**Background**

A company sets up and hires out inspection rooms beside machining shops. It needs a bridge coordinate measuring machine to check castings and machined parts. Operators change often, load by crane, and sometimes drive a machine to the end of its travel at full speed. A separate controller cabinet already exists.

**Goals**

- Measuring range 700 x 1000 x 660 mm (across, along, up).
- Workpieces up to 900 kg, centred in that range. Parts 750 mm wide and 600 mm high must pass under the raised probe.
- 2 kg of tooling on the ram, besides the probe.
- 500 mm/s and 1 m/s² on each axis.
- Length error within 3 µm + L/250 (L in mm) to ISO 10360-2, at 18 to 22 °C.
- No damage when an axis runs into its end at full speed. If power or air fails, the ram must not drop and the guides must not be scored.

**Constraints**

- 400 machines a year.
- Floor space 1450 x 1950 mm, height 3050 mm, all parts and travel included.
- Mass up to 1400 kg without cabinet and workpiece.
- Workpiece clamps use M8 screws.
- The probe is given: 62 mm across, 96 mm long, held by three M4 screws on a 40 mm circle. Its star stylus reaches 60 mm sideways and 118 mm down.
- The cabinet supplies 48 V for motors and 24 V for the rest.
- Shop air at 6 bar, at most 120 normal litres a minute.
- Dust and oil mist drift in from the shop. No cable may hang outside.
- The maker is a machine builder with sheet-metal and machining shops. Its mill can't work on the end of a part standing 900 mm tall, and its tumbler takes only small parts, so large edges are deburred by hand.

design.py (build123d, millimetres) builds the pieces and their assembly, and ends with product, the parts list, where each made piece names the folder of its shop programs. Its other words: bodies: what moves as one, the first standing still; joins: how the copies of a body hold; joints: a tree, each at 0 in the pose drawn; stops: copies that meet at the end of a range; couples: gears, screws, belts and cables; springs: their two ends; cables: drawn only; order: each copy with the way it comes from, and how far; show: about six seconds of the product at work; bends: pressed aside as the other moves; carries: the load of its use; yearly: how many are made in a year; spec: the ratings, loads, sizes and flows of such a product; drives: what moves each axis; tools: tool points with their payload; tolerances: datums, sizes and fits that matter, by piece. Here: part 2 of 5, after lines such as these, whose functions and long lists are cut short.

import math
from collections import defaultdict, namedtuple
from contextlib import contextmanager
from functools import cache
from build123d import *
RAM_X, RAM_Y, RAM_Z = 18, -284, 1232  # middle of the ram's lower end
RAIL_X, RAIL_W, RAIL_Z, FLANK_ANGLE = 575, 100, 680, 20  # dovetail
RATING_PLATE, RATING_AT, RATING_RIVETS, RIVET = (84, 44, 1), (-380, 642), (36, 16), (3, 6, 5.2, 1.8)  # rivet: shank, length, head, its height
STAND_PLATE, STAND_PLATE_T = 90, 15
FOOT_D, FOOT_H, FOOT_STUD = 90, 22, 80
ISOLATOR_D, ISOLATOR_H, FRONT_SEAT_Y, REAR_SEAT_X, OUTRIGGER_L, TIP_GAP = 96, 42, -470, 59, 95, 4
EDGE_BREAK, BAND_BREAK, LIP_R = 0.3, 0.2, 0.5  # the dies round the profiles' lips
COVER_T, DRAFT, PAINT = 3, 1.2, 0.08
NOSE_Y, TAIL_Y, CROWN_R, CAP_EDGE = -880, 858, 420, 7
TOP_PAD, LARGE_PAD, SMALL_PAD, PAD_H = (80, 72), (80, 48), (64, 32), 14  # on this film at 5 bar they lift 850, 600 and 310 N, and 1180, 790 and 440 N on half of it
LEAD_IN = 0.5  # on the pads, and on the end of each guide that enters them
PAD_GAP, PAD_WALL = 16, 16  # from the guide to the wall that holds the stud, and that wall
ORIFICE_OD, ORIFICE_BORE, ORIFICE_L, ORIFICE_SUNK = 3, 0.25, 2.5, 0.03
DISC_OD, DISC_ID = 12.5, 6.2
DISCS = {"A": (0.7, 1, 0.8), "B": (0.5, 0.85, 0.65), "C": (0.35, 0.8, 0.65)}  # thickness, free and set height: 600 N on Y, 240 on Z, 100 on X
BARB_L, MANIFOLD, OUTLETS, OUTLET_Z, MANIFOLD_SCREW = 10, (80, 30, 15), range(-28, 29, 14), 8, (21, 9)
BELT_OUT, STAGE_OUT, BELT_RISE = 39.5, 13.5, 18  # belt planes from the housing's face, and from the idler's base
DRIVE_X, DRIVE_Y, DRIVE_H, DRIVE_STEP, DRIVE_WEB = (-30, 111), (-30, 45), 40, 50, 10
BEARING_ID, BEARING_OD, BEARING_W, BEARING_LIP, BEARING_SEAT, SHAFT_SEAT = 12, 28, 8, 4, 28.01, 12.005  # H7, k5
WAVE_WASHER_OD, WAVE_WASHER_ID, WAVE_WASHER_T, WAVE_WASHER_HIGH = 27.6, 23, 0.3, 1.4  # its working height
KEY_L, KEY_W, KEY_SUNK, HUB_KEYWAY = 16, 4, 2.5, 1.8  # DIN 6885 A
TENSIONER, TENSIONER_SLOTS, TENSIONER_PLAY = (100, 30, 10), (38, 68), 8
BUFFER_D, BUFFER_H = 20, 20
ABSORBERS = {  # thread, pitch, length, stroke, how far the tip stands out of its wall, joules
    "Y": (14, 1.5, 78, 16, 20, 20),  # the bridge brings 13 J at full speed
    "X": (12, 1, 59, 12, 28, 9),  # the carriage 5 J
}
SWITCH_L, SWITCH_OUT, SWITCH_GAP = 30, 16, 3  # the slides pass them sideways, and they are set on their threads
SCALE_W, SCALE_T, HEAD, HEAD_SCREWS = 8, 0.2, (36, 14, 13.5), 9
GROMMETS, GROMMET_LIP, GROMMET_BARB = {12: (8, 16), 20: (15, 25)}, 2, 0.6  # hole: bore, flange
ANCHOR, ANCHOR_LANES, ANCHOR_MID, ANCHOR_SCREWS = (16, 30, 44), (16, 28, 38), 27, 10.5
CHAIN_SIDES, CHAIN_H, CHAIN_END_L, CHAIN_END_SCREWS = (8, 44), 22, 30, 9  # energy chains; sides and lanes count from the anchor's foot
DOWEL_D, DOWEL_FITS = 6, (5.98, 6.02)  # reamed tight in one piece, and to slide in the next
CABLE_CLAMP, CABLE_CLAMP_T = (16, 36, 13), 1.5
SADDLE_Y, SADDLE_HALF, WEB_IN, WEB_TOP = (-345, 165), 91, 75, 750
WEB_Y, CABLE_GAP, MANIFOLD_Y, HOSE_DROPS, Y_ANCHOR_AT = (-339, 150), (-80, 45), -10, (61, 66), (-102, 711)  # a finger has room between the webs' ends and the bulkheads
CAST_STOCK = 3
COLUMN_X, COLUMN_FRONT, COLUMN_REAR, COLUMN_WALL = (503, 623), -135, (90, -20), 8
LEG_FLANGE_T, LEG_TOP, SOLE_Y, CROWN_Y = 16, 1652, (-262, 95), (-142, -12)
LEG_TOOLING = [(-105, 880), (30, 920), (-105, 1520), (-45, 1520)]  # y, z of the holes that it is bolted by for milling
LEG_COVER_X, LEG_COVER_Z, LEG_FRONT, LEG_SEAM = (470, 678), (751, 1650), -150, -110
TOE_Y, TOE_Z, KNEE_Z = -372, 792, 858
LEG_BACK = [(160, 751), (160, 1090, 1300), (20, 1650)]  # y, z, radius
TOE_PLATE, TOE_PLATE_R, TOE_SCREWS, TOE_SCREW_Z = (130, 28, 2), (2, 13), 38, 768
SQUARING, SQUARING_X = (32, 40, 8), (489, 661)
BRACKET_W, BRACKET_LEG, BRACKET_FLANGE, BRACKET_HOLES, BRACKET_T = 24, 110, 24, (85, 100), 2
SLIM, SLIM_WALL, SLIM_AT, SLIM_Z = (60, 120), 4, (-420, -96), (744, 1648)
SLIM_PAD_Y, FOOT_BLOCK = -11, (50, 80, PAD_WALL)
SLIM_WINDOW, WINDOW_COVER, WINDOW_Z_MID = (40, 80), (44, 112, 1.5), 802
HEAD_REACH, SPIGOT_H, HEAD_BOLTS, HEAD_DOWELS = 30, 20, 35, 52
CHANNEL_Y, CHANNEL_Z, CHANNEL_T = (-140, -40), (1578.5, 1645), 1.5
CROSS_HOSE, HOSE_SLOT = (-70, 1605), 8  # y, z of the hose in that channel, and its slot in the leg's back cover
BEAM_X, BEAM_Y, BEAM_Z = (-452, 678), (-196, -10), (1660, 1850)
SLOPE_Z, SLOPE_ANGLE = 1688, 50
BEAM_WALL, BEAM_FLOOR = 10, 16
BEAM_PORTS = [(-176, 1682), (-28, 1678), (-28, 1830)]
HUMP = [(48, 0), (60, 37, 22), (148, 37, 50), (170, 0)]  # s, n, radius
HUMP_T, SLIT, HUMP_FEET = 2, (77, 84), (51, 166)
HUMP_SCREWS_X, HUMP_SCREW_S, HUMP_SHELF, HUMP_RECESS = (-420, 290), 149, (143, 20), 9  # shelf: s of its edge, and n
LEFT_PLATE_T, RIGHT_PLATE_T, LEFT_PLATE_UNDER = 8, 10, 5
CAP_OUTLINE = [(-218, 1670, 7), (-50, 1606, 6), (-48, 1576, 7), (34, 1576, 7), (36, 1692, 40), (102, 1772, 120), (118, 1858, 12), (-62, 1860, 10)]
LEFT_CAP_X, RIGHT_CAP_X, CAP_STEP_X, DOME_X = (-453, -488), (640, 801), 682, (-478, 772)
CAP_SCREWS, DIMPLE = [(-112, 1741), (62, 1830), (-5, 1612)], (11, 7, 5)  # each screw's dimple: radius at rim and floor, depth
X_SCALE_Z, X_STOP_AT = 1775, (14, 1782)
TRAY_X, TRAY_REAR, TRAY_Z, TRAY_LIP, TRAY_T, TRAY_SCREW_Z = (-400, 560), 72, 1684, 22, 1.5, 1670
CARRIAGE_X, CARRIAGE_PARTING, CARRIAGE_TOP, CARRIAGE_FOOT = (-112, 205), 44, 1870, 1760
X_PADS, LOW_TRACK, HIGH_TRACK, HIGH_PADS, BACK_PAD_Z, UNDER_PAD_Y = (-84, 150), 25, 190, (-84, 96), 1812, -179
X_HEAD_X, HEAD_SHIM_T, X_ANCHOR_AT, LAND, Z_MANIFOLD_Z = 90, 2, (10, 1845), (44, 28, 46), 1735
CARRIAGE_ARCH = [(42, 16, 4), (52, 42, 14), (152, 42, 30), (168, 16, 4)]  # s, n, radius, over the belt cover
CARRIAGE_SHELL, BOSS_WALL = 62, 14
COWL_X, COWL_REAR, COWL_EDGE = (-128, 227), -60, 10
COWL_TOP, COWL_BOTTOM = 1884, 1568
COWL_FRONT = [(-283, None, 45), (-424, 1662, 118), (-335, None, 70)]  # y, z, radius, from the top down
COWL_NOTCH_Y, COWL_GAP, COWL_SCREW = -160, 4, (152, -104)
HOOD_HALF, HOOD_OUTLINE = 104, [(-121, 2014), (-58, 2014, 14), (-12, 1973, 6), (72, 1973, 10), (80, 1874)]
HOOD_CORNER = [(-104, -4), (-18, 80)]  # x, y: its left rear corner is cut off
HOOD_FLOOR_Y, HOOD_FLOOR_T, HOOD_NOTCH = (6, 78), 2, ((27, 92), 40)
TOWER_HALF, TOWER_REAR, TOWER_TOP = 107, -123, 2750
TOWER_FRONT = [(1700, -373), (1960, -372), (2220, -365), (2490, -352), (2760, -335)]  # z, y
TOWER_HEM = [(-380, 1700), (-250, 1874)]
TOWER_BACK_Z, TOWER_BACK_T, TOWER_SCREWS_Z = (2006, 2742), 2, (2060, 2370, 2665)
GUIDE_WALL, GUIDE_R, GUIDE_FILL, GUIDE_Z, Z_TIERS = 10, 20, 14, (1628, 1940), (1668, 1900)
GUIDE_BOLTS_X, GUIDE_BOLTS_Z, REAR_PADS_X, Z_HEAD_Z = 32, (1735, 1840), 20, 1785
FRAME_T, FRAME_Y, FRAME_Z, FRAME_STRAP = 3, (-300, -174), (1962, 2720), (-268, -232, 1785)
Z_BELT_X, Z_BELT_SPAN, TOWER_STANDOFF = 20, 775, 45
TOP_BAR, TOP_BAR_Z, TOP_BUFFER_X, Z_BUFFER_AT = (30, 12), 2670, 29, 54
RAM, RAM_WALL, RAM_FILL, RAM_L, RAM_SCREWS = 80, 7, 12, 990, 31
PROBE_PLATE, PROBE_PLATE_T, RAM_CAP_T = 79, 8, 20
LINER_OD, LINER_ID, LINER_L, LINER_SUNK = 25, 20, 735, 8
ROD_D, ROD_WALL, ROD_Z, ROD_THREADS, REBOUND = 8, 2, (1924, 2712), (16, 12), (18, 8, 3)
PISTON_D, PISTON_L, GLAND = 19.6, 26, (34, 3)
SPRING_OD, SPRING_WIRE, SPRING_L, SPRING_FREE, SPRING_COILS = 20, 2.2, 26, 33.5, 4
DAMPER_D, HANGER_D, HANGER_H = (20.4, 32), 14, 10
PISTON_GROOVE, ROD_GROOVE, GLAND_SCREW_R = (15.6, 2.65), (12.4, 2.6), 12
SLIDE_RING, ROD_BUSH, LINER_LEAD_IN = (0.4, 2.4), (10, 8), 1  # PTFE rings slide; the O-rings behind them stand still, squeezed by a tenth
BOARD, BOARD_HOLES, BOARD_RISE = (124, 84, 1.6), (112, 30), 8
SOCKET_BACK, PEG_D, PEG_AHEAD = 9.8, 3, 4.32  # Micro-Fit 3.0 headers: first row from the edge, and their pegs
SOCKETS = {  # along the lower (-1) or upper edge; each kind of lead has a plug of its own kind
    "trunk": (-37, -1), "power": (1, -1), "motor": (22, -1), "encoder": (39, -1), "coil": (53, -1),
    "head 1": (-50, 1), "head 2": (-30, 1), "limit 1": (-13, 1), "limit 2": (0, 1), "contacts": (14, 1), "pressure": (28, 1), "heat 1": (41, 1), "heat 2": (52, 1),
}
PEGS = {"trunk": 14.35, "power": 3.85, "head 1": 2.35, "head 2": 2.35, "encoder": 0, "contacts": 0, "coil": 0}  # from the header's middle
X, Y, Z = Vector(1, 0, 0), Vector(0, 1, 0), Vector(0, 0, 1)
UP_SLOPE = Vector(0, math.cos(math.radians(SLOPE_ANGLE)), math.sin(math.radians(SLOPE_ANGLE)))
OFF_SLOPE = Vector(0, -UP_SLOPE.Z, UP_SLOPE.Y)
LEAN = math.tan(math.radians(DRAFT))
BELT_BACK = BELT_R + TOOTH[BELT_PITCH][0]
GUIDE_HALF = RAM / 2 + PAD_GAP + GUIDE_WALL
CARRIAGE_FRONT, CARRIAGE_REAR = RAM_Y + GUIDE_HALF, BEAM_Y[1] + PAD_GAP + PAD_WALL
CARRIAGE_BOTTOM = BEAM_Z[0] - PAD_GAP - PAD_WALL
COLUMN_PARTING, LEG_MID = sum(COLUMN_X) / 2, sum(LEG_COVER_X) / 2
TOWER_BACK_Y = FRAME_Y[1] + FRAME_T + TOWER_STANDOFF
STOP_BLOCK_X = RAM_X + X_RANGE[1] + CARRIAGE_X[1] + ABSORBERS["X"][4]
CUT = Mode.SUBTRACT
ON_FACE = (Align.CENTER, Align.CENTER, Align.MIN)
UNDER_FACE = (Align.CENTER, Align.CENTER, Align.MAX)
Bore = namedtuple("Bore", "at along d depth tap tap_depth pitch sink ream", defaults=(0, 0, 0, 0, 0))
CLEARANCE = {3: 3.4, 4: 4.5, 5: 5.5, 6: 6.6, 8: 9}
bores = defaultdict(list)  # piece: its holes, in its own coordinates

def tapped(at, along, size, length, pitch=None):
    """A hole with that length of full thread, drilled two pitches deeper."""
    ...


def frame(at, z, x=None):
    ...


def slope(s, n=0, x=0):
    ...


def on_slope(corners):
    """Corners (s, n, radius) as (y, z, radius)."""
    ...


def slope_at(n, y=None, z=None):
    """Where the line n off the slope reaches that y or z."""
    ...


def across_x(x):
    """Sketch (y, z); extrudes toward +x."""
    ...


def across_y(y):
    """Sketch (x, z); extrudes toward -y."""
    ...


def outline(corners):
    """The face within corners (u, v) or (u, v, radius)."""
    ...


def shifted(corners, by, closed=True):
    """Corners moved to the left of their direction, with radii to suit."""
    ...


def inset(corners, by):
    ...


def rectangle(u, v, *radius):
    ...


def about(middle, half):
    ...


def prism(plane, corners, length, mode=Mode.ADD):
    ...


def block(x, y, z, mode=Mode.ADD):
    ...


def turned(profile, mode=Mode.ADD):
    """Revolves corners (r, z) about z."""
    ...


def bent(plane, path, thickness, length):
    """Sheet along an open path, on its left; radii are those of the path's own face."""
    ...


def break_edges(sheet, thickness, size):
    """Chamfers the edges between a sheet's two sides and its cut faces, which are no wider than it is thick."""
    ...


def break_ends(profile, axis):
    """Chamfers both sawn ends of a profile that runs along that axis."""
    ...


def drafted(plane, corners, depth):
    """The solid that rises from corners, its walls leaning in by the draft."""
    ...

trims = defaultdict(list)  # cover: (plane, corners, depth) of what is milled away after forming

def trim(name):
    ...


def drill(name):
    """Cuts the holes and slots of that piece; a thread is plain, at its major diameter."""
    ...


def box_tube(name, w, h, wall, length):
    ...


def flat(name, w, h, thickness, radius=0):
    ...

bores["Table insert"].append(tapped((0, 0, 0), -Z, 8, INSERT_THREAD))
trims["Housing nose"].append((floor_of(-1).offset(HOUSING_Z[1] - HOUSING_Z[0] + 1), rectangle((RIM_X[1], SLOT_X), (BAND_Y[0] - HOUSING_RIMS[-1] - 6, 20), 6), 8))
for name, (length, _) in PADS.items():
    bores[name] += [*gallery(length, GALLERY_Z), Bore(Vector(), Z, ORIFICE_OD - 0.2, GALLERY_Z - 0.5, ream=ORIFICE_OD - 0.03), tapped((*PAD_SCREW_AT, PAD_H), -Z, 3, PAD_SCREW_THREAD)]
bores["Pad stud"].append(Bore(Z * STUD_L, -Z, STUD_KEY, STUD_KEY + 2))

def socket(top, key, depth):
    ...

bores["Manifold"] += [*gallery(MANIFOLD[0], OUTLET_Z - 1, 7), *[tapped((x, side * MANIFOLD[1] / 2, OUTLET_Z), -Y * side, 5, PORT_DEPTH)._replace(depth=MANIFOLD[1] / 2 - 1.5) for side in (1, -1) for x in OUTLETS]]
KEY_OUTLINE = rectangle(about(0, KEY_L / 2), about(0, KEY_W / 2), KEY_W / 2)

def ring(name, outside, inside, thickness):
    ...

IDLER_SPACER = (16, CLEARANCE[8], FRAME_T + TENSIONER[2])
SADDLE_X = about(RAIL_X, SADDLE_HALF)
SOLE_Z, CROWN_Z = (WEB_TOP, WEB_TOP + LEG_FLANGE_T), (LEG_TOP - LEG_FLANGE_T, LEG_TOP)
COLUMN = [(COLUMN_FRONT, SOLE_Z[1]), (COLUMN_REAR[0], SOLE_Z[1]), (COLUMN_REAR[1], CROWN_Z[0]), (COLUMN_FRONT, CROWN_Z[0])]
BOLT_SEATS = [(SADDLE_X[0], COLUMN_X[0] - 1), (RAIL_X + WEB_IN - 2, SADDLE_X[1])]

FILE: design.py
FOOT_STRIPS = [(SADDLE_X[0], RAIL_X - WEB_IN + 6), (RAIL_X + WEB_IN - 6, SADDLE_X[1])]
LEG_FACES = [(SOLE_Y, SOLE_Z[0], -1, FOOT_STRIPS), (SOLE_Y, SOLE_Z[1], 1, BOLT_SEATS), (CROWN_Y, CROWN_Z[0], -1, BOLT_SEATS), (CROWN_Y, CROWN_Z[1], 1, FOOT_STRIPS)]


def both_ways(corners, parting, ends):
    """A profile (y, z) drafted both ways from the mould's parting."""
    add([drafted(across_x(parting), corners, end - parting) for end in ends])


def leg_casting():
    with BuildPart() as casting:
        both_ways(COLUMN, COLUMN_PARTING, COLUMN_X)
        for y, (low, high) in ((SOLE_Y, SOLE_Z), (CROWN_Y, CROWN_Z)):
            both_ways(rectangle(y, (low - 4, high + 4), 4), COLUMN_PARTING, SADDLE_X)
        both_ways([(SOLE_Y[0] + 10, SOLE_Z[1]), (COLUMN_FRONT + 4, SOLE_Z[1]), (COLUMN_FRONT + 4, KNEE_Z - 18)], COLUMN_PARTING, about(COLUMN_PARTING, 5))
    return casting.part


def leg_core(past):
    """The column's hollow; it opens through sole and crown."""
    (front, low), (rear, _), (neck, high), _ = inset(COLUMN, COLUMN_WALL + 0.5)
    with BuildPart() as core:
        prism(across_x(COLUMN_X[0] + COLUMN_WALL), [(front, SOLE_Z[0] - past), (rear, SOLE_Z[0] - past), (rear, low), (neck, high), (neck, LEG_TOP + past), (front, LEG_TOP + past)], COLUMN_X[1] - COLUMN_X[0] - 2 * COLUMN_WALL)
        fillet([edge for edge in core.edges() if abs(edge.tangent_at(0.5).Z) > 0.5], COLUMN_WALL / 2)
    return core.part


bores["Wide leg"] += [Bore(Vector(x, *at), X * way, CLEARANCE[6], COLUMN_WALL + 1) for x, way in zip(COLUMN_X, (1, -1)) for at in LEG_TOOLING]


def make_wide_leg():
    with BuildPart() as leg:
        add(leg_casting())
        add(leg_core(10), mode=CUT)
        for y, z, out, strips in LEG_FACES:
            for x in strips:
                block(x, y, sorted((z, z + 8 * out)), CUT)
        prism(Plane.XY.offset(SOLE_Z[0] - 8), rectangle((BOLT_SEATS[1][0], SADDLE_X[1] + 20), CABLE_GAP), 40, CUT)  # the cables rise here
        drill("Wide leg")
    return leg.part


def make_squaring_block():
    """Lapped to height when the bridge is squared."""
    return flat("Squaring block", *SQUARING)


SLIM_OPENING = across_y(SLIM[1] / 2), rectangle(about(0, SLIM_WINDOW[0] / 2), about(WINDOW_Z_MID - SLIM_Z[0], SLIM_WINDOW[1] / 2), 6)


def make_slim_leg():
    with BuildPart() as leg:
        add(box_tube("Slim leg", *SLIM, SLIM_WALL, SLIM_Z[1] - SLIM_Z[0]))
        break_ends(leg, Axis.Z)
        prism(*SLIM_OPENING, SLIM_WALL, CUT)  # key and spanner reach the stud that levels the beam here
    return leg.part


def make_window_cover():
    return flat("Window cover", *WINDOW_COVER, 4)


def make_foot_block():
    return flat("Foot block", *FOOT_BLOCK)


HEAD_PLATE = rectangle((BEAM_X[0] - SLIM_AT[0], SLIM[0] / 2 + HEAD_REACH), about(0, SLIM[1] / 2), 3)
SPIGOT = rectangle(about(0, SLIM[0] / 2 - SLIM_WALL - 0.1), about(0, SLIM[1] / 2 - SLIM_WALL - 0.1), SLIM_WALL)


def make_leg_head():
    """Its spigot is bonded into the slim leg."""
    with BuildPart() as head:
        prism(Plane.XY, HEAD_PLATE, BEAM_Z[0] - SLIM_Z[1])
        prism(Plane.XY, SPIGOT, -SPIGOT_H)
        drill("Leg head")
    return head.part


CHANNEL_X = (SLIM_AT[0] + SLIM[0] / 2 + 2, LEG_COVER_X[0] - 1)


def make_cross_channel():
    """Takes the air across to the slim leg."""
    (left, right), (front, rear), (low, high), t = CHANNEL_X, CHANNEL_Y, CHANNEL_Z, CHANNEL_T
    with BuildPart() as channel:
        bent(across_x(left), [(front, high), (front, low, 2 * t), (rear, low, 2 * t), (rear, high)], t, right - left)
        drill("Cross channel")
    return channel.part


def tee(s, play):
    """The foot of a belt cover strip, or with play its groove."""
    half = [(1 + play, 0), (1 + play, -2.3 + play), (3 + play, -2.3 + play), (3 + play, -4.3 - play)]
    return on_slope([*[(s + w, n) for w, n in half], *[(s - w, n) for w, n in half[::-1]]])


BEAM_OUTLINE = [(BEAM_Y[0], BEAM_Z[0], 3), (BEAM_Y[1], BEAM_Z[0], 3), (BEAM_Y[1], BEAM_Z[1], 3), (*slope_at(0, z=BEAM_Z[1]), 3), (BEAM_Y[0], SLOPE_Z, 3)]


def beam_section():
    rear, floor, top = BEAM_Y[1] - BEAM_WALL, BEAM_Z[0] + BEAM_FLOOR, BEAM_Z[1] - BEAM_WALL
    (nose, _), (_, low), (_, high) = BEAM_PORTS
    hollow = [(nose + 12, floor, 4), (rear - 20, floor, 4), (rear, low + 20, 8), (rear, high - 20, 8), (rear - 26, top - 6, 8), (*slope_at(-BEAM_WALL, z=top - 6), 8), (*slope_at(-BEAM_WALL, y=nose + 12), 8)]
    return (outline(BEAM_OUTLINE) - outline(hollow) - [outline(tee(s, 0.3)) for s in HUMP_FEET]).face()


def lead_in(face, edge):
    """Cuts a chamfer along a guide face's end: face is a place on that end with x along the guide, and edge its span along y."""
    prism(Plane(face * frame(Y * edge[1], -Y, X)), [(0, 0), (0, -LEAD_IN), (LEAD_IN, 0)], edge[1] - edge[0], CUT)


SLOPE_L = (BEAM_Z[1] - SLOPE_Z) / UP_SLOPE.Z
BEAM_GUIDES = {  # the middle of each guide face's left end, and its width
    "underside": (frame((BEAM_X[0], sum(BEAM_Y) / 2, BEAM_Z[0]), -Z, X), BEAM_Y[1] - BEAM_Y[0]),
    "back": (frame((BEAM_X[0], BEAM_Y[1], sum(BEAM_Z) / 2), Y, X), BEAM_Z[1] - BEAM_Z[0]),
    "slope": (frame(slope(SLOPE_L / 2, 0, BEAM_X[0]), OFF_SLOPE, X), SLOPE_L),
}


def make_beam():
    with BuildPart() as beam:
        extrude(across_x(BEAM_X[0]) * beam_section(), amount=BEAM_X[1] - BEAM_X[0], dir=X)
        for face, width in BEAM_GUIDES.values():
            lead_in(face, about(0, width / 2))
        drill("Beam")
    return beam.part


def strip_section(upper):
    """One lip of the belt cover, on a T foot."""
    s = HUMP_FEET[upper]
    arch = outline(on_slope(HUMP)) - outline(on_slope([(u, n - (n < HUMP_T + 1) * 3, *r) for u, n, *r in inset(HUMP, HUMP_T)]))
    side = outline(on_slope(rectangle((SLIT[1], 200) if upper else (0, SLIT[0]), (1, 50))))
    (edge, n), foot = HUMP_SHELF, [outline(on_slope(rectangle(about(s, 4), (0, HUMP_T)))), outline(tee(s, 0))]
    shelf = outline(on_slope(rectangle((edge, HUMP[3][0]), (n, n + HUMP_T)))) & outline(on_slope(HUMP))
    section = ((arch & side).face() + foot + [shelf.face()] * upper).face()
    return section.fillet_2d(LIP_R, [corner for corner in section.vertices() if abs((Vector(0, corner.X, corner.Y) - slope(SLIT[upper])).dot(UP_SLOPE)) < 0.001])


HUMP_SEATS = [slope(HUMP_SCREW_S, HUMP_SHELF[1] + HUMP_T, x) for x in HUMP_SCREWS_X]


def strip(upper):
    with BuildPart() as lip:
        extrude(across_x(BEAM_X[0]) * strip_section(upper), amount=BEAM_X[1] - BEAM_X[0], dir=X)
        break_ends(lip, Axis.X)
        if upper:
            with Locations(*[frame(seat, OFF_SLOPE) for seat in HUMP_SEATS]):
                Cylinder(HUMP_RECESS / 2, HUMP_SHELF[1], align=ON_FACE, mode=CUT)
            drill("Upper belt cover")
    return lip.part


def make_lower_belt_cover():
    return strip(False)


def make_upper_belt_cover():
    return strip(True)


def end_plate(name, x, thickness, under, ears):
    """The beam's section, kept so far under the slope, with ears for the cap's standoffs."""
    (front, bottom), rear, top = (BEAM_Y[0] + 2, BEAM_Z[0]), BEAM_Y[1], BEAM_Z[1]
    with BuildPart() as plate:
        prism(across_x(x), [(front, bottom + 8, 3), (-128, bottom - 14, 20), (-30, bottom - 14, 8), (-18, 1602, 6), (8, 1602, 6), *ears, (76, top - 4, 6), (*slope_at(-under, z=top - 4), 3), (*slope_at(-under, y=front), 3)], thickness)
        drill(name)
    return plate.part


def make_left_end_plate():
    """The belt covers slide out over it once the cap and their screws are off."""
    return end_plate("Left end plate", BEAM_X[0] - LEFT_PLATE_T, LEFT_PLATE_T, LEFT_PLATE_UNDER, [(8, 1690, 20), (76, 1762, 10)])


def make_right_end_plate():
    return end_plate("Right end plate", BEAM_X[1], RIGHT_PLATE_T, 2, [(BEAM_Y[1], 1660, 10), (BEAM_Y[1], 1815, 10), (76, 1815, 6)])


STOP_BRACKET_T, STOP_BRACKET_Z, STOP_BRACKET_REAR = 4, (1704, 1816), 28


def make_stop_bracket():
    """Carries the right shock absorber and the right switch."""
    t, (low, high) = STOP_BRACKET_T, STOP_BRACKET_Z
    with BuildPart() as bracket:
        bent(Plane.XY.offset(low), [(STOP_BLOCK_X, STOP_BRACKET_REAR), (STOP_BLOCK_X, BEAM_Y[1], 2 * t), (STOP_BLOCK_X + 38, BEAM_Y[1])], t, high - low)
        drill("Stop bracket")
    return bracket.part


def make_cable_tray(edge=EDGE_BREAK):
    """The X chain rolls on its floor."""
    t, back = TRAY_T, BEAM_Y[1] + TRAY_T
    with BuildPart() as tray:
        bent(across_x(TRAY_X[0]), [(back, TRAY_SCREW_Z - 7), (back, TRAY_Z - t, t), (TRAY_REAR, TRAY_Z - t, 2 * t), (TRAY_REAR, TRAY_Z + TRAY_LIP)], t, TRAY_X[1] - TRAY_X[0])
        break_edges(tray, t, edge)
        drill("Cable tray")
    return tray.part


def make_cover_bracket():
    """The flange lies on z = 0, and the inside of the leg on x = 0."""
    with BuildPart() as bracket:
        bent(across_y(BRACKET_W / 2), [(-BRACKET_T, BRACKET_LEG), (-BRACKET_T, 0, 2 * BRACKET_T), (BRACKET_FLANGE - BRACKET_T, 0)], BRACKET_T, BRACKET_W)
        drill("Cover bracket")
    return bracket.part


TOE_INSIDE = shifted([(LEG_FRONT, KNEE_Z), (TOE_Y, TOE_Z, 11), (TOE_Y, WEB_TOP)], COVER_T, closed=False)
TOE_SLOPE = Vector(0, LEG_FRONT - TOE_Y, KNEE_Z - TOE_Z).normalized()
TOE_CORNER = Vector(LEG_MID, *TOE_INSIDE[1][:2])


def make_toe_bracket():
    tip, t = TOE_CORNER + TOE_SLOPE * 80, BRACKET_T
    with BuildPart() as bracket:
        bent(across_x(LEG_MID - 55), [(tip.Y, tip.Z), TOE_INSIDE[1], (TOE_CORNER.Y, WEB_TOP, 2 * t), (SADDLE_Y[0] + 5, WEB_TOP)], t, 110)
        prism(Plane.XY.offset(WEB_TOP), rectangle(SADDLE_X, (SADDLE_Y[0], SADDLE_Y[0] + 28), 3), t)
        drill("Toe bracket")
    return bracket.part


def make_toe_plate():
    (width, height, thickness), (low, high) = TOE_PLATE, TOE_PLATE_R
    with BuildPart() as plate:
        prism(Plane.XY, [(-width / 2, -height / 2, low), (width / 2, -height / 2, low), (width / 2, height / 2, high), (-width / 2, height / 2, high)], thickness)
        drill("Toe plate")
    return plate.part


# ---------------------------------------------------------------- carriage

CARRIAGE_IN = (BEAM_Y[0] - 8, BEAM_Y[1] + PAD_GAP, BEAM_Z[0] - PAD_GAP, BEAM_Z[1] + 8)  # front, rear, bottom, top
JAW_Y = UNDER_PAD_Y + SMALL_PAD[1] / 2
LANDS = [*[(x, LOW_TRACK) for x in X_PADS], *[(x, HIGH_TRACK) for x in HIGH_PADS]]
NUT_WINDOW = rectangle(about(0, REAR_PADS_X + 14), about(Z_TIERS[0], 19), 6)
HEAD_SEAT = Plane.XY.offset(X_SCALE_Z + HEAD[1] / 2 + 2), rectangle(about(X_HEAD_X, HEAD[0] / 2 + 7), (CARRIAGE_IN[1] - 12, CARRIAGE_IN[1] + HEAD_SHIM_T), 6)


def carriage_core(past):
    """The room for the beam and its pads; the carriage hooks round it."""
    front, rear, bottom, top = CARRIAGE_IN
    hollow = [(JAW_Y, CARRIAGE_BOTTOM - past), (JAW_Y, bottom, 3), (front, bottom, 4), (*slope_at(PAD_GAP, y=front), 6), *on_slope(CARRIAGE_ARCH), (*slope_at(PAD_GAP, z=top), 6), (rear, top, 4), (rear, CARRIAGE_FOOT, 3), (CARRIAGE_REAR + past, CARRIAGE_FOOT), (CARRIAGE_REAR + past, CARRIAGE_BOTTOM - past)]
    with BuildPart() as core:
        prism(across_x(CARRIAGE_X[0] - past), hollow, CARRIAGE_X[1] - CARRIAGE_X[0] + 2 * past)
    return core.part


def boss_core(past):
    """Lightens the boss."""
    front, top, back = CARRIAGE_FRONT + BOSS_WALL, CARRIAGE_TOP - BOSS_WALL, CARRIAGE_SHELL + 1
    with BuildPart() as core:
        prism(across_x(-GUIDE_HALF - past), [(front, top, 5), (*slope_at(back, y=front), 4), (*slope_at(back, z=top), 4)], 2 * (GUIDE_HALF + past))
    return core.part


def carriage_casting(stock=0):
    """Drafted both ways along the beam, with a boss for the ram guide and the Z drive."""
    more = CAST_STOCK + 3
    front, rear, bottom, top = CARRIAGE_FRONT - more, CARRIAGE_REAR + more, CARRIAGE_BOTTOM - more, CARRIAGE_TOP + more
    with BuildPart() as casting:
        both_ways([(front, bottom, 6), (rear, bottom, 6), (rear, top, 6), (*slope_at(CARRIAGE_SHELL, z=top), 8), *on_slope([(46, CARRIAGE_SHELL, 12), (34, 39, 4)]), (*slope_at(39, y=front), 8)], CARRIAGE_PARTING, (CARRIAGE_X[0], CARRIAGE_X[1] + stock))
        both_ways([(front, SLOPE_Z - 20), (BEAM_Y[1] - 50, top), (front, top, 8)], CARRIAGE_PARTING, about(0, GUIDE_HALF))
    return casting.part


def land(x, s):
    """The milled face under a pad's lock nut."""
    return Plane(origin=slope(s, PAD_GAP + PAD_WALL, x), x_dir=X, z_dir=OFF_SLOPE), rectangle(about(0, LAND[0] / 2), about(0, LAND[1] / 2), 6)


def make_carriage():
    with BuildPart() as body:
        add(carriage_casting())
        block(CARRIAGE_X, (CARRIAGE_FRONT, CARRIAGE_REAR), (CARRIAGE_BOTTOM, CARRIAGE_TOP), Mode.INTERSECT)
        add([carriage_core(20), boss_core(5)], mode=CUT)
        for spot in LANDS:
            prism(*land(*spot), LAND[2], CUT)
        prism(across_y(CARRIAGE_FRONT), NUT_WINDOW, -16, CUT)
        prism(*HEAD_SEAT, CARRIAGE_FOOT - HEAD_SEAT[0].origin.Z, CUT)
        drill("Carriage")
    return body.part


def make_head_shim():
    """Lapped to set the X read head's height over its scale."""
    return flat("Head shim", *HEAD[:2], HEAD_SHIM_T, 1)


def square_tube(half, radius, wall, fill):
    """An extruded section whose corners are filled for screws."""
    inner, cut = half - wall, half - wall - fill
    corners = [(inner, cut), (cut, inner), (-cut, inner), (-inner, cut), (-inner, -cut), (-cut, -inner), (cut, -inner), (inner, -cut)]
    return (outline(rectangle(about(0, half), about(0, half), radius)) - outline([(*corner, 3) for corner in corners])).face()


GUIDE_SECTION = square_tube(GUIDE_HALF, GUIDE_R, GUIDE_WALL, GUIDE_FILL)


def make_ram_guide():
    with BuildPart() as guide:
        extrude(Plane.XY.offset(GUIDE_Z[0]) * GUIDE_SECTION, amount=GUIDE_Z[1] - GUIDE_Z[0], dir=Z)
        drill("Ram guide")
    return guide.part


Z_DRIVE_Z = CARRIAGE_TOP + DRIVE_Y[1]
Z_IDLER_Z, IDLER_SLOT = Z_DRIVE_Z + Z_BELT_SPAN, IDLER_SPACER[0] / 2 + 0.5


def make_tower_frame():
    """A lattice channel; two straps run down the sides of the ram guide."""
    (front, back), (low, high), t, outer = FRAME_Y, FRAME_Z, FRAME_T, GUIDE_HALF + FRAME_T
    near, far = front + 22, back - 16
    with BuildPart() as lattice:
        bent(Plane.XY.offset(low), [(outer, front), (outer, back + t, 2 * t), (-outer, back + t, 2 * t), (-outer, front)], t, high - low)
        for x in (-outer, GUIDE_HALF):
            prism(across_x(x), [(FRAME_STRAP[0], FRAME_STRAP[2], 4), (FRAME_STRAP[1], FRAME_STRAP[2], 4), (FRAME_STRAP[1], low + 1), (FRAME_STRAP[0], low + 1)], t)
        prism(across_y(back + t), rectangle(about(Z_BELT_X, IDLER_SLOT), about(Z_IDLER_Z, IDLER_SLOT + TENSIONER_PLAY / 2), IDLER_SLOT), t, CUT)
        for k in range(6):
            z, (base, tip) = low + 88 + 96 * k, ((far, near), (near, far))[k % 2]
            prism(across_x(-outer), [(base, z - 76, 6), (base, z + 76, 6), (tip, z, 6)], 2 * outer, CUT)
        drill("Tower frame")
    return lattice.part


def make_top_bar():
    return flat("Top bar", 2 * GUIDE_HALF, *TOP_BAR)


TOWER_FLANGE = 22


def tower_inside(y):
    return TOWER_HALF - COVER_T - (TOWER_REAR - y) * LEAN


def make_tower_back(edge=EDGE_BREAK):
    back, t = TOWER_BACK_Y + TOWER_BACK_T, TOWER_BACK_T
    half = [(tower_inside(back - TOWER_FLANGE) - 0.2, back - TOWER_FLANGE), (tower_inside(back) - 0.2, back, 2 * t)]
    with BuildPart() as sheet:
        bent(Plane.XY.offset(TOWER_BACK_Z[0]), [*half, *[(-x, *rest) for x, *rest in half[::-1]]], t, TOWER_BACK_Z[1] - TOWER_BACK_Z[0])
        for z in range(TOWER_BACK_Z[1] - 130, TOWER_BACK_Z[1] - 40, 14):
            prism(across_y(back), rectangle(about(0, 34), about(z, 3), 3), t, CUT)  # lets the motor's heat out
        break_edges(sheet, t, edge)
        drill("Tower back")
    return sheet.part


# ---------------------------------------------------------------- ram and counterbalance

RAM_SECTION = square_tube(RAM / 2, 2, RAM_WALL, RAM_FILL)
RAM_CORNERS = [(x * RAM_SCREWS, y * RAM_SCREWS) for x in (-1, 1) for y in (-1, 1)]
Z_BELT_Y = FRAME_Y[1] - BELT_RISE - RAM_Y
TONGUE_X, FINGER_Y = Z_BELT_X - BELT_BACK, FRAME_Y[1] - RAM_Y - SWITCH_OUT - SWITCH_GAP
RAM_CAP = [
    (-RAM / 2, -RAM / 2, 2), (RAM / 2, -RAM / 2, 2), (RAM / 2, 26, 8), (Z_BUFFER_AT + 9, 40, 4), (Z_BUFFER_AT + 9, FINGER_Y, 2), (Z_BUFFER_AT - 9, FINGER_Y, 2), (Z_BUFFER_AT - 9, RAM / 2 + 4, 8),
    (TONGUE_X, RAM / 2 + 4, 8), (TONGUE_X, Z_BELT_Y + 6, 1), (TONGUE_X - 14, Z_BELT_Y + 6, 2), (TONGUE_X - 14, RAM / 2, 8), (-RAM / 2, RAM / 2, 2),
]


def make_ram():
    with BuildPart() as ram:
        extrude(RAM_SECTION, amount=RAM_L, dir=Z)
        for out in (X, Y, -X, -Y):
            lead_in(frame(out * RAM / 2, out, Z), about(0, RAM / 2))
        drill("Ram")
    return ram.part


def make_probe_plate():
    """A little smaller than the ram, so that it can't touch the pads."""
    return flat("Probe plate", PROBE_PLATE, PROBE_PLATE, PROBE_PLATE_T, 2)


def make_ram_cap():
    """Closes the liner; its tongue takes the belt, its finger the lower buffer and both switches."""
    (groove, deep), seat = ROD_GROOVE, LINER_OD / 2 + 0.05
    with BuildPart() as cap:
        prism(Plane.XY, RAM_CAP, RAM_CAP_T)
        turned([(0, 0), (seat, 0), (seat, LINER_SUNK), (ROD_BUSH[0] / 2, LINER_SUNK), (ROD_BUSH[0] / 2, LINER_SUNK + ROD_BUSH[1]), (ROD_D / 2 + 0.1, LINER_SUNK + ROD_BUSH[1]), (ROD_D / 2 + 0.1, RAM_CAP_T - deep), (groove / 2, RAM_CAP_T - deep), (groove / 2, RAM_CAP_T), (0, RAM_CAP_T)], CUT)
        drill("Ram cap")
    return cap.part


def make_gland():
    return ring("Gland", GLAND[0], ROD_D + 0.5, GLAND[1])


def make_liner():
    """Honed; the piston enters at the lead-in."""
    r, outside = LINER_ID / 2, LINER_OD / 2
    with BuildPart() as liner:
        turned([(r + LINER_LEAD_IN, 0), (outside, 0), (outside, LINER_L), (r, LINER_L), (r, LINER_LEAD_IN)])
    return liner.part


def piston_profile():
    r, (root, wide), middle = PISTON_D / 2, PISTON_GROOVE, PISTON_L / 2
    return [(0, 0), (r - 0.8, 0), (r, 0.8), (r, middle - wide / 2), (root / 2, middle - wide / 2), (root / 2, middle + wide / 2), (r, middle + wide / 2), (r, PISTON_L - 0.8), (r - 0.8, PISTON_L), (0, PISTON_L)]


bores["Piston"].append(tapped(Z * PISTON_L, -Z, ROD_D, ROD_THREADS[0] + 1))


def make_piston():
    with BuildPart() as piston:
        turned(piston_profile())
        drill("Piston")
    return piston.part


ROD_L, ROD_VENT = ROD_Z[1] - ROD_Z[0], (3, ROD_THREADS[0] + 8)


def make_piston_rod():
    """A tube: the air comes down inside it, and out above the piston."""
    with BuildPart() as rod:
        Cylinder(ROD_D / 2, ROD_L, align=ON_FACE)
        Hole(ROD_D / 2 - ROD_WALL)
        with Locations((0, 0, ROD_VENT[1])):
            Cylinder(ROD_VENT[0] / 2, 2 * ROD_D, rotation=(0, 90, 0), mode=CUT)
    return rod.part


HANGER_Z, HANGER_HUB = TOP_BAR_Z + TOP_BAR[1] + SPRING_L, 8
HANGER_PROFILE = [(0, -HANGER_HUB), (HANGER_D / 2 - 0.5, -HANGER_HUB), (HANGER_D / 2, 0.5 - HANGER_HUB), (HANGER_D / 2, 0), (DAMPER_D[1] / 2, 0), (DAMPER_D[1] / 2, 4), (DAMPER_D[1] / 2 - 8, HANGER_H + 4), (0, HANGER_H + 4)]
bores["Spring cap"] += [tapped(-Z * HANGER_HUB, Z, ROD_D, ROD_THREADS[1] + 1), tapped(Z * (HANGER_H + 4), -Z, 5, 5)]


def make_spring_cap():
    with BuildPart() as cap:
        turned(HANGER_PROFILE)
        drill("Spring cap")
    return cap.part


def make_hanger_spring():
    return ring("Hanger spring", SPRING_OD, SPRING_OD - 2 * SPRING_WIRE, SPRING_L)


BOARD_SCREWS = [(x * BOARD_HOLES[0] / 2, y * BOARD_HOLES[1] / 2) for x in (-1, 1) for y in (-1, 1)]
for name, off in PEGS.items():
    middle, edge = SOCKETS[name]
    bores["Axis board"] += [Bore(Vector(x, edge * (BOARD[1] / 2 - SOCKET_BACK + PEG_AHEAD), BOARD[2]), -Z, PEG_D, BOARD[2] + 0.5) for x in sorted(set(about(middle, off)))]


def make_axis_board():
    return flat("Axis board", *BOARD)


# ---------------------------------------------------------------- covers of bridge and carriage

LEG_HALF = (LEG_COVER_X[1] - LEG_COVER_X[0]) / 2


def between_sides(corners, middle, half, rim, way, wall, radius):
    """A profile (y, z) between two flat sides that lean in from the rim, its edges along them rounded."""
    reach, low, high = 500, min(c[1] for c in corners) - 1, max(c[1] for c in corners) + 1
    inner, back = half - wall, 60
    with BuildPart() as body:
        prism(across_x(middle - half - 5), corners, 2 * half + 10)
        prism(Plane.XY.offset(low), [(middle + side * (inner - run * LEAN), rim + way * run) for side, run in ((1, -back), (1, reach), (-1, reach), (-1, -back))], high - low, Mode.INTERSECT)
        sides = body.faces().sort_by(lambda face: abs(face.normal_at().X))[-2:]
        open_y = min(way * c[0] for c in corners) * way
        shut = [edge for side in sides for edge in side.edges() if abs(edge.center().Y - open_y) > 0.01 and not (abs(edge.tangent_at(0.5).Z) < 1e-6 and edge.geom_type == GeomType.LINE)]
        fillet(shut, radius - wall)
    return body.part


def leg_front(wall=0, past=0):
    low, high, rim = LEG_COVER_Z[0] - past, LEG_COVER_Z[1] + past, LEG_SEAM + past
    face = shifted([(LEG_FRONT, high), (LEG_FRONT, KNEE_Z, 10), (TOE_Y, TOE_Z, 10), (TOE_Y, low)], wall, closed=False)
    return between_sides([*face, (rim, low), (rim, high)], LEG_MID, LEG_HALF, LEG_SEAM, -1, wall, 7)


def leg_back(wall=0, past=0):
    low, high, rim = LEG_COVER_Z[0] - past, LEG_COVER_Z[1] + past, LEG_SEAM + 1 - past
    (y0, _), (y1, z1, r), (y2, z2) = LEG_BACK
    face = shifted([(y0, low), (y1, z1, r), (y2, z2)], wall, closed=False)
    top = (face[2][0] + (high - face[2][1]) * (y2 - y1) / (z2 - z1), high)
    return between_sides([*face[:2], top, (rim, high), (rim, low)], LEG_MID, LEG_HALF, LEG_SEAM + 1, 1, wall, 16)

def shell(name, skin):
    """A thermoformed cover: its skin less the room inside, trimmed and drilled."""
    with BuildPart() as cover:
        add(skin())
        add(skin(COVER_T, 1), mode=CUT)
        trim(name)
        drill(name)
    return cover.part


def make_leg_front_cover():
    return shell("Leg front cover", leg_front)


HOSE_SIDE = Plane(origin=(LEG_COVER_X[0] + (CROSS_HOSE[0] - LEG_SEAM - 1) * LEAN, *CROSS_HOSE), x_dir=(-LEAN, -1, 0), z_dir=(-1, LEAN, 0))  # sketch x toward the rim
trims["Leg back cover"].append((HOSE_SIDE.offset(1), rectangle((-HOSE_SLOT / 2, CROSS_HOSE[0] - LEG_SEAM + HOSE_SLOT), about(0, HOSE_SLOT / 2), HOSE_SLOT / 2), COVER_T + 2))


def make_leg_back_cover():
    """Its slot is open at the rim, so that it goes on and comes off over the slim leg's hose."""
    return shell("Leg back cover", leg_back)


def beam_cap(rim, end, dome, wall, past):
    """A cup over the beam's end, with the rounded end of the belt cover on its slope."""
    way = math.copysign(1, end - rim)
    start = across_x(rim - way * past)
    hump = on_slope([(HUMP[0][0] - 4, -12), *HUMP[1:3], (HUMP[3][0] + 7, -12)])
    bodies = []
    for corners, stop, radius in ((CAP_OUTLINE, end, CAP_EDGE - 2), (inset(hump, -(dome - rim) * way * LEAN / 2), dome, 19)):
        with BuildPart() as cup:
            add(drafted(start, inset(corners, wall - past * LEAN), stop - rim + way * (past - wall)))
            lid = max(cup.faces(), key=lambda face: way * face.center().X)
            fillet([edge for edge in lid.edges() if corners is CAP_OUTLINE or (edge.center() - slope(0)).dot(OFF_SLOPE) > -4], radius - wall)
        bodies.append(cup.part)
    (mouth, floor, deep), inward = DIMPLE, -X * way
    more = wall * math.hypot(deep, mouth - floor) / deep - wall * (mouth - floor) / deep
    with BuildPart() as cap:
        add(bodies)
        with Locations(*[frame((end - way * wall, *at), inward) for at in CAP_SCREWS]):
            Cone(mouth + more, floor + more, deep, align=ON_FACE, mode=CUT)
    return cap.part


def left_cap(wall=0, past=0):
    return beam_cap(*LEFT_CAP_X, DOME_X[0], wall, past)


def right_cap(wall=0, past=0):
    return beam_cap(*RIGHT_CAP_X, DOME_X[1], wall, past)


CAP_RIM = Plane(origin=(RIGHT_CAP_X[0] - 1, 0, 0), x_dir=Z, z_dir=-X)  # sketch (z, y)
for corners in ([*on_slope([(44, -20, 6), (44, 60)]), (-120, 1900), (-40, 1900), (-40, 1835, 6)], [(-199, 1690, 6), (-199, 1550), (70, 1550), (70, 1656), (20, 1656), (20, 1690, 6)]):
    trims["Right beam cap"].append((CAP_RIM, [(z, y, *r) for y, z, *r in corners], CAP_STEP_X - RIGHT_CAP_X[0] + 1))


def make_left_beam_cap():
    return shell("Left beam cap", left_cap)


def make_right_beam_cap():
    return shell("Right beam cap", right_cap)


COWL_MID, COWL_HALF = sum(COWL_X) / 2, (COWL_X[1] - COWL_X[0]) / 2


def cowl(wall=0, past=0):
    """The carriage's round nose. It meets the tower in a seam, since one formed sheet can't hold both."""
    (y0, _, r0), nose, (y2, _, r2) = COWL_FRONT
    top, bottom = (lambda y: COWL_TOP + (y - COWL_REAR) * LEAN), (lambda y: COWL_BOTTOM - (y - COWL_REAR) * LEAN)
    rim = COWL_REAR + past
    face = shifted([(rim, top(rim)), (y0, top(y0), r0), nose, (y2, bottom(y2), r2), (rim, bottom(rim))], wall, closed=False)
    return between_sides([(rim, face[0][1]), *face[1:-1], (rim, face[-1][1])], COWL_MID, COWL_HALF, COWL_REAR, -1, wall, COWL_EDGE)


def side_trim(side, middle, half, rim, corners, depth):
    """A cut (y, z) through one side of a cover that lies on its other side."""
    plane = Plane(origin=(middle + side * (half + 2), 0, 0), x_dir=(-LEAN, side, 0), z_dir=(side, LEAN, 0))
    seen = [(plane.to_local_coords(Vector(middle + side * (half - (rim - y) * LEAN), y, z)), r) for y, z, *r in corners]
    return plane.offset(seen[0][0].Z + 12), [(at.X, at.Y, *r) for at, r in seen], depth + 12


def level_trim(up, z, corners, above, below):
    """A cut (x, y at height z) through the top or bottom of a cover that lies on its other face."""
    plane = Plane(origin=(0, 0, z), x_dir=X, z_dir=(0, LEAN, up))
    return plane.offset(above), [(x, up * y, *r) for x, y, *r in corners], above + below


NOSE_GAP = BEAM_Y[0] - COWL_GAP
BEAM_NOTCH = [
    (COWL_NOTCH_Y, COWL_BOTTOM - 20), (COWL_NOTCH_Y, BEAM_Z[0] - COWL_GAP, 4), (NOSE_GAP, BEAM_Z[0] - COWL_GAP, 6), (*slope_at(COWL_GAP, y=NOSE_GAP), 6),
    *on_slope([(HUMP[0][0] - COWL_GAP, COWL_GAP, 2), *shifted(HUMP, COWL_GAP, closed=False)[1:3], (HUMP[3][0] + COWL_GAP, COWL_GAP, 2)]),
    (*slope_at(COWL_GAP, z=BEAM_Z[1] + COWL_GAP), 6), (COWL_REAR + 20, BEAM_Z[1] + COWL_GAP), (COWL_REAR + 20, COWL_BOTTOM - 20),
]
RAM_SLOT, TOWER_SLOT = RAM / 2 + COWL_GAP, TOWER_HALF + 1
trims["Carriage cowl"] += [
    level_trim(1, 1740, [(-TOWER_SLOT, COWL_REAR + 20), (3 - TOWER_SLOT, TOWER_FRONT[0][1] - 1, TOWER_HALF - 6), (TOWER_SLOT - 3, TOWER_FRONT[0][1] - 1, TOWER_HALF - 6), (TOWER_SLOT, COWL_REAR + 20)], 150, 20),
    level_trim(-1, COWL_BOTTOM, [(COWL_X[0] - 20, COWL_REAR + 20), (COWL_X[0] - 20, COWL_NOTCH_Y), (-RAM_SLOT, COWL_NOTCH_Y, 6), (-RAM_SLOT, RAM_Y - RAM_SLOT, 6), (RAM_SLOT, RAM_Y - RAM_SLOT, 6), (RAM_SLOT, COWL_NOTCH_Y, 6), (COWL_X[1] + 20, COWL_NOTCH_Y), (COWL_X[1] + 20, COWL_REAR + 20)], 4, 20),
    *[side_trim(side, COWL_MID, COWL_HALF, COWL_REAR, BEAM_NOTCH, 16) for side in (1, -1)],
]


def make_carriage_cowl():
    return shell("Carriage cowl", cowl)


def tower_section(front, wall, past):
    half, rim = TOWER_HALF - wall, TOWER_REAR + past
    nose = half - (TOWER_REAR - front - wall) * LEAN
    return [(-nose, front + wall, TOWER_HALF - 6 - wall), (nose, front + wall, TOWER_HALF - 6 - wall), (half + past * LEAN, rim), (-half - past * LEAN, rim)]


def tower(wall=0, past=0):
    """Flat sides and a round front that leans back toward the top."""
    rows = [(TOWER_FRONT[0][0] - past, TOWER_FRONT[0][1]), *TOWER_FRONT[1:]]
    with BuildPart() as body:
        loft([Plane.XY.offset(z) * outline(tower_section(front, wall, past)) for z, front in rows])
        split(bisect_by=Plane(origin=(0, TOWER_REAR, TOWER_TOP - wall), z_dir=Z - Y * LEAN), keep=Keep.BOTTOM)
        lid = body.faces().sort_by(Axis.Z)[-1]
        fillet(lid.edges().sort_by(Axis.Y)[:-1], 6 - wall)
    return body.part


(HEM_Y, HEM_Z), HEM_TOP = TOWER_HEM
trims["Tower cover"] += [side_trim(side, 0, TOWER_HALF, TOWER_REAR, [(HEM_Y - 15, HEM_Z - 20), (*HEM_TOP, 30), (TOWER_REAR + 20, HEM_TOP[1]), (TOWER_REAR + 20, HEM_Z - 20)], TOWER_HALF) for side in (1, -1)]


def make_tower_cover():
    return shell("Tower cover", tower)


HOOD_ASLANT = (Vector(HOOD_CORNER[1]) - Vector(HOOD_CORNER[0])).normalized()
HOOD_BEVEL = Plane(origin=(*HOOD_CORNER[0], HOOD_OUTLINE[-1][1]), x_dir=HOOD_ASLANT, z_dir=Z.cross(HOOD_ASLANT) + Z * LEAN)


def hood(wall=0, past=0):
    """Over the Z motor and brake, behind the tower."""
    (front, high), *middle, (rear, low) = HOOD_OUTLINE
    lean = (rear - middle[-1][0]) / (middle[-1][1] - low)
    face = shifted([(rear + past * lean, low - past), *middle[::-1], (front - past, high)], wall, closed=False)
    with BuildPart() as body:
        prism(across_x(-HOOD_HALF - 5), [(face[0][0], low - past), *face[1:], (front - past, low - past)], 2 * HOOD_HALF + 10)
        prism(across_y(rear + 10), [(side * (HOOD_HALF - wall - (z - low) * LEAN), z) for side, z in ((1, low - 40), (1, high + 5), (-1, high + 5), (-1, low - 40))], rear - front + 60, Mode.INTERSECT)
        split(bisect_by=HOOD_BEVEL.offset(-wall), keep=Keep.BOTTOM)
        sides = [face for face in body.faces() if abs(face.normal_at().X) > 0.5]
        fillet(list({edge for side in sides for edge in side.edges() if edge.center().Y > front and edge.center().Z > low}), 6 - wall)
    return body.part


def make_motor_hood():
    return shell("Motor hood", hood)


def make_hood_floor():
    """Shuts the hood behind the carriage, so that no finger reaches the Z drive."""
    (front, rear), ((left, right), deep), (x, y) = HOOD_FLOOR_Y, HOOD_NOTCH, HOOD_CORNER[0]
    edge = [(x + (at - y) * HOOD_ASLANT.X / HOOD_ASLANT.Y + 2, at, 2) for at in (rear, front)]
    with BuildPart() as floor:
        prism(Plane.XY, [*edge, (HOOD_HALF - 1, front, 2), (HOOD_HALF - 1, rear, 2), (right, rear, 2), (right, deep, 6), (left, deep, 6), (left, rear, 2)], HOOD_FLOOR_T)
        drill("Hood floor")
    return floor.part


# ---------------------------------------------------------------- standard parts

SCREW_HEADS = {  # size: head diameter, head height, key
    "Cap": {3: (5.5, 3, 2.5), 4: (7, 4, 3), 5: (8.5, 5, 4), 6: (10, 6, 5), 8: (13, 8, 6)},
    "Button": {3: (5.7, 1.65, 2), 4: (7.6, 2.2, 2.5), 5: (9.5, 2.75, 3), 6: (10.5, 3.3, 4), 8: (14, 4.4, 5)},
    "Countersunk": {4: (8.96, 2.48, 2.5), 5: (11.2, 3.1, 3)},
    "Set": {3: (3, 0, 1.5), 4: (4, 0, 2)},
}
SCREW_STANDARDS = {"Cap": "ISO4762", "Button": "ISO7380", "Countersunk": "ISO10642", "Set": "ISO4026"}


def make_screw(kind, size, length):
    (head, high, key), r = SCREW_HEADS[kind][size], size / 2
    top = {
        "Cap": [(r, 0), (head / 2, 0), (head / 2, 0.9 * high), (head / 2 - 0.1 * high, high)],
        "Button": [(r, 0), (head / 2, 0), (head / 2, 0.15 * high), (0.4 * head, 0.8 * high, 0.25 * head), (0.2 * head, high)],
        "Countersunk": [(r, -high), (head / 2, 0)],
        "Set": [(r, 0)],
    }[kind]
    with BuildPart() as screw:
        turned([(0, -length), (r - 0.4, -length), (r, 0.4 - length), *top, (0, top[-1][1])])
        socket(top[-1][1], key, 0.55 * high or 2)
    return screw.part


def hexagon(flats, low, high):
    with BuildSketch(Plane.XY.offset(low), mode=Mode.PRIVATE) as section:
        RegularPolygon(flats / 2, 6, major_radius=False)
    extrude(section.sketch, amount=high - low)


def make_nut(size, flats, high):
    with BuildPart() as nut:
        hexagon(flats, 0, high)
        Hole(size / 2)
    return nut.part


def make_tip_screw():
    with BuildPart() as bolt:
        hexagon(24, 0, 10)
        Cylinder(8, 50, align=UNDER_FACE)
    return bolt.part


def make_standoff(size, length):
    with BuildPart() as standoff:
        hexagon(2 * size - 0.5 * (size - 2), 0, length)
        Cylinder(size / 2, size + 2, align=UNDER_FACE)
        drill(f"Standoff M{size}x{length}")
    return standoff.part


def revolved(name, profile):
    with BuildPart() as body:
        turned(profile)
        drill(name)
    return body.part


def make_dowel(length):
    r = DOWEL_D / 2
    return revolved("", [(0, 0), (r - 0.6, 0), (r, 0.6), (r, length - 0.6), (r - 0.6, length), (0, length)])


def make_plate_rivet():
    shank, length, head, high = RIVET
    return revolved("", [(0, -length), (shank / 2, -length), (shank / 2, 0), (head / 2, 0), (head / 2, high, high - 0.1), (0, high)])


def make_orifice():
    return ring("", ORIFICE_OD, ORIFICE_BORE, ORIFICE_L)


def make_disc_spring(series):
    """Drawn at its free height; the stud presses it to the set one."""
    thickness, free, _ = DISCS[series]
    return revolved("", [(DISC_OD / 2, 0), (DISC_OD / 2, thickness), (DISC_ID / 2, free), (DISC_ID / 2, free - thickness)])


CLINCH_NUTS, CLINCH_SHANK = {3: (6.3, 1.5, 4.2), 4: (7.9, 2, 5.4), 5: (8.7, 2, 6.4), 6: (11, 4, 8.7)}, 0.9  # body, its height, shank
WASHER = (16, 8.4, 1.6)


def make_clinch_nut(size):
    body, high, shank = CLINCH_NUTS[size]
    return revolved("", [(size / 2, -CLINCH_SHANK), (shank / 2, -CLINCH_SHANK), (shank / 2, 0), (body / 2, 0), (body / 2, high), (size / 2, high)])


def make_washer():
    return ring("", *WASHER)


def make_damping_ring():
    """Drawn as fitted, squeezed by a tenth."""
    return ring("", DAMPER_D[1], DAMPER_D[0], SPRING_L / 2)


def make_rebound_washer():
    return ring("", *REBOUND)


CABLE_GLAND_H = 22


def make_cable_gland():
    with BuildPart() as gland:
        turned([(0, -8), (6, -8), (6, 5.5), (8.35, 5.5), (8.35, CABLE_GLAND_H, 4), (0, CABLE_GLAND_H)])
        hexagon(15, 0, 3.5)
        Hole(3.25)
    return gland.part


G14, G18 = (13.16, 1.337, 7), (9.73, 0.907, 6)  # pipe threads: diameter, pitch, length
PUSH_INS = {"Air inlet": (G14, 8, 16, 13.8, 18), "Air outlet": (G14, 6, 16, 11.8, 19), "Check valve": (G14, 6, 16, 13.8, 30), "Balance fitting": (G18, 4, 13, 9.8, 16.7)}  # thread, tube, flats, body, height
INLET_ARM = 23  # the inlet is an elbow: its height is that of this arm, which points out of the rear window


def make_push_in(name):
    (thread, _, length), tube, flats, body, high = PUSH_INS[name]
    with BuildPart() as fitting:
        hexagon(flats, 0, 5.5)
        turned([(0, -length), (thread / 2, -length), (thread / 2, 1), (body / 2, 1), (body / 2, high - 2.5), (tube / 2 + 1, high - 2.5), (tube / 2 + 1, high - 1), (body / 2, high - 1), (body / 2, high), (tube / 2, high), (tube / 2, 3), (0, 3)])
        Hole(0.75 * tube / 2)
    return fitting.part


def make_air_inlet():
    (thread, _, length), tube, flats, body, high = PUSH_INS["Air inlet"]
    way = 0.75 * tube / 2
    with BuildPart() as fitting:
        hexagon(flats, 0, 5.5)
        turned([(0, -length), (thread / 2, -length), (thread / 2, 1), (flats / 2 - 0.5, 1), (flats / 2 - 0.5, high + flats / 2), (0, high + flats / 2)])
        with Locations(frame((0, 0, high), Y)):
            Cylinder(body / 2, INLET_ARM, align=ON_FACE)
            Cylinder(way - 0.25, INLET_ARM, align=ON_FACE, mode=CUT)
        with Locations(frame((0, INLET_ARM, high), -Y)):
            Cylinder(tube / 2, INLET_ARM - 5, align=ON_FACE, mode=CUT)
        with Locations((0, 0, -length)):
            Cylinder(way, length + high + way, align=ON_FACE, mode=CUT)
    return fitting.part


def make_barb(hose, bore):
    with BuildPart() as barb:
        hexagon(7, 0, 3)
        turned([(0, -4), (2.5, -4), (2.5, 3), (hose / 2 - 0.7, 3), (hose / 2 - 0.7, 6), (hose / 2 - 0.4, 6), (hose / 2 - 0.8, BARB_L), (0, BARB_L)])
        Hole(bore / 2)
    return barb.part


def make_port_plug():
    with BuildPart() as plug:
        turned([(0, -4), (2.5, -4), (2.5, 0), (4, 0), (4, 2), (0, 2)])
        socket(2, 2.5, 2.5)
    return plug.part


def make_rod_elbow():
    with BuildPart() as elbow:
        turned([(0, -4), (2.5, -4), (2.5, 0), (4, 0), (4, 10), (0, 10)])
        with Locations(frame((0, 0, 6), Y)):
            Cylinder(1.6, BARB_L + 2, align=ON_FACE)
            Cylinder(0.8, BARB_L + 2, align=ON_FACE, mode=CUT)
        with Locations((0, 0, -4)):
            Cylinder(1, 11, align=ON_FACE, mode=CUT)
    return elbow.part


def make_o_ring(bore, cord):
    return Torus((bore + cord) / 2, cord / 2)


def make_slide_ring(bore):
    return ring("", bore + 2 * SLIDE_RING[0], bore, SLIDE_RING[1])


def make_rod_bush():
    return ring("", ROD_BUSH[0], ROD_D + 0.05, ROD_BUSH[1])


def wave(radius):
    turns, high = [math.radians(10 * k) for k in range(36)], (WAVE_WASHER_HIGH - WAVE_WASHER_T) / 2
    return Edge.make_spline([(radius * math.cos(a), radius * math.sin(a), high + high * math.cos(3 * a)) for a in turns], periodic=True)


def make_wave_washer():
    with BuildPart() as washer:
        extrude(Face.make_surface_from_curves(wave(WAVE_WASHER_ID / 2), wave(WAVE_WASHER_OD / 2)), amount=WAVE_WASHER_T, dir=Z)
    return washer.part


def make_bearing_inner():
    return ring("", 17.1, BEARING_ID, BEARING_W)


def make_bearing_outer():
    return ring("", BEARING_OD, 17.2, BEARING_W)


def make_rod_collar():
    with BuildPart() as collar:
        turned(rectangle((ROD_D / 2, 9), (-9, 0)))
        block((0, 9), about(0, 0.5), (-9, 0), CUT)
    return collar.part


def make_parallel_key():
    with BuildPart() as key:
        prism(Plane.XY, KEY_OUTLINE, KEY_W)
    return key.part


def make_levelling_foot():
    r = FOOT_D / 2
    with BuildPart() as foot:
        turned([(0, 0), (r, 0), (r, 12, 3), (16, FOOT_H), (8, FOOT_H), (8, FOOT_H + FOOT_STUD), (0, FOOT_H + FOOT_STUD)])
        hexagon(19, FOOT_H, FOOT_H + 8)
    return foot.part


def make_isolator():
    r, stud = ISOLATOR_D / 2, STAND_PLATE_T - 1
    return revolved("Isolator", [(0, -stud), (8, -stud), (8, 0), (r, 0), (r, 4), (r - 6, ISOLATOR_H / 2, 40), (r, ISOLATOR_H - 4), (r, ISOLATOR_H), (0, ISOLATOR_H)])


def make_buffer():
    return revolved("Buffer", [(0, -10), (3, -10), (3, 0), (BUFFER_D / 2, 0), (BUFFER_D / 2, BUFFER_H, 2), (0, BUFFER_H)])


def make_shock_absorber(axis):
    """Its wall's face lies on z = 0."""
    size, _, length, stroke, tip, _ = ABSORBERS[axis]
    return revolved("", [(0, tip - length), (size / 2, tip - length), (size / 2, tip - stroke), (size / 6, tip - stroke), (size / 6, tip), (0, tip)])


def make_grommet(size, wall):
    (bore, flange, hole), lip = (d / 2 for d in (*GROMMETS[size], size)), GROMMET_LIP
    return revolved("", [(bore, lip), (flange, lip, 1), (flange, 0), (hole, 0), (hole, -wall), (hole + GROMMET_BARB, -wall), (hole - GROMMET_BARB, -wall - lip), (bore, -wall - lip)])


def make_limit_switch():
    return revolved("Limit switch", rectangle((0, 4), (SWITCH_OUT - SWITCH_L, SWITCH_OUT)))


def make_read_head():
    with BuildPart() as head:
        Box(*HEAD, align=UNDER_FACE)
        drill("Read head")
    return head.part


def make_scale(length):
    return flat("", length, SCALE_W, SCALE_T)


def make_heat_sensor():
    return flat("", 24, 12, 8, 2)


def lanes(places, length):
    """For two trunks and the air main."""
    for place, d in zip(places, (10, 10, 6)):
        with Locations(place):
            Cylinder(d / 2 + 0.3, length, rotation=(0, 90, 0), mode=CUT)


def make_cable_anchor():
    with BuildPart() as anchor:
        Box(*ANCHOR, align=ON_FACE)
        lanes([(0, 0, z) for z in ANCHOR_LANES], ANCHOR[0])
        drill("Cable anchor")
    return anchor.part


def make_chain_end():
    (near, far), high = CHAIN_SIDES, CHAIN_H
    with BuildPart() as end:
        prism(across_x(-CHAIN_END_L / 2), [(near, 0, 5), (far, 0, 5), (far, high, 1), (near, high, 1)], CHAIN_END_L)
        lanes([(0, y, high / 2) for y in ANCHOR_LANES], CHAIN_END_L)
        drill("Chain end")
    return end.part


def make_cable_clamp():
    length, width, height = CABLE_CLAMP
    with BuildPart() as clamp:
        Box(length, width, height, align=ON_FACE)
        prism(across_x(-length / 2), rectangle(about(0, width / 2 - CABLE_CLAMP_T), (CABLE_CLAMP_T, height - CABLE_CLAMP_T), 1), length, CUT)
    return clamp.part
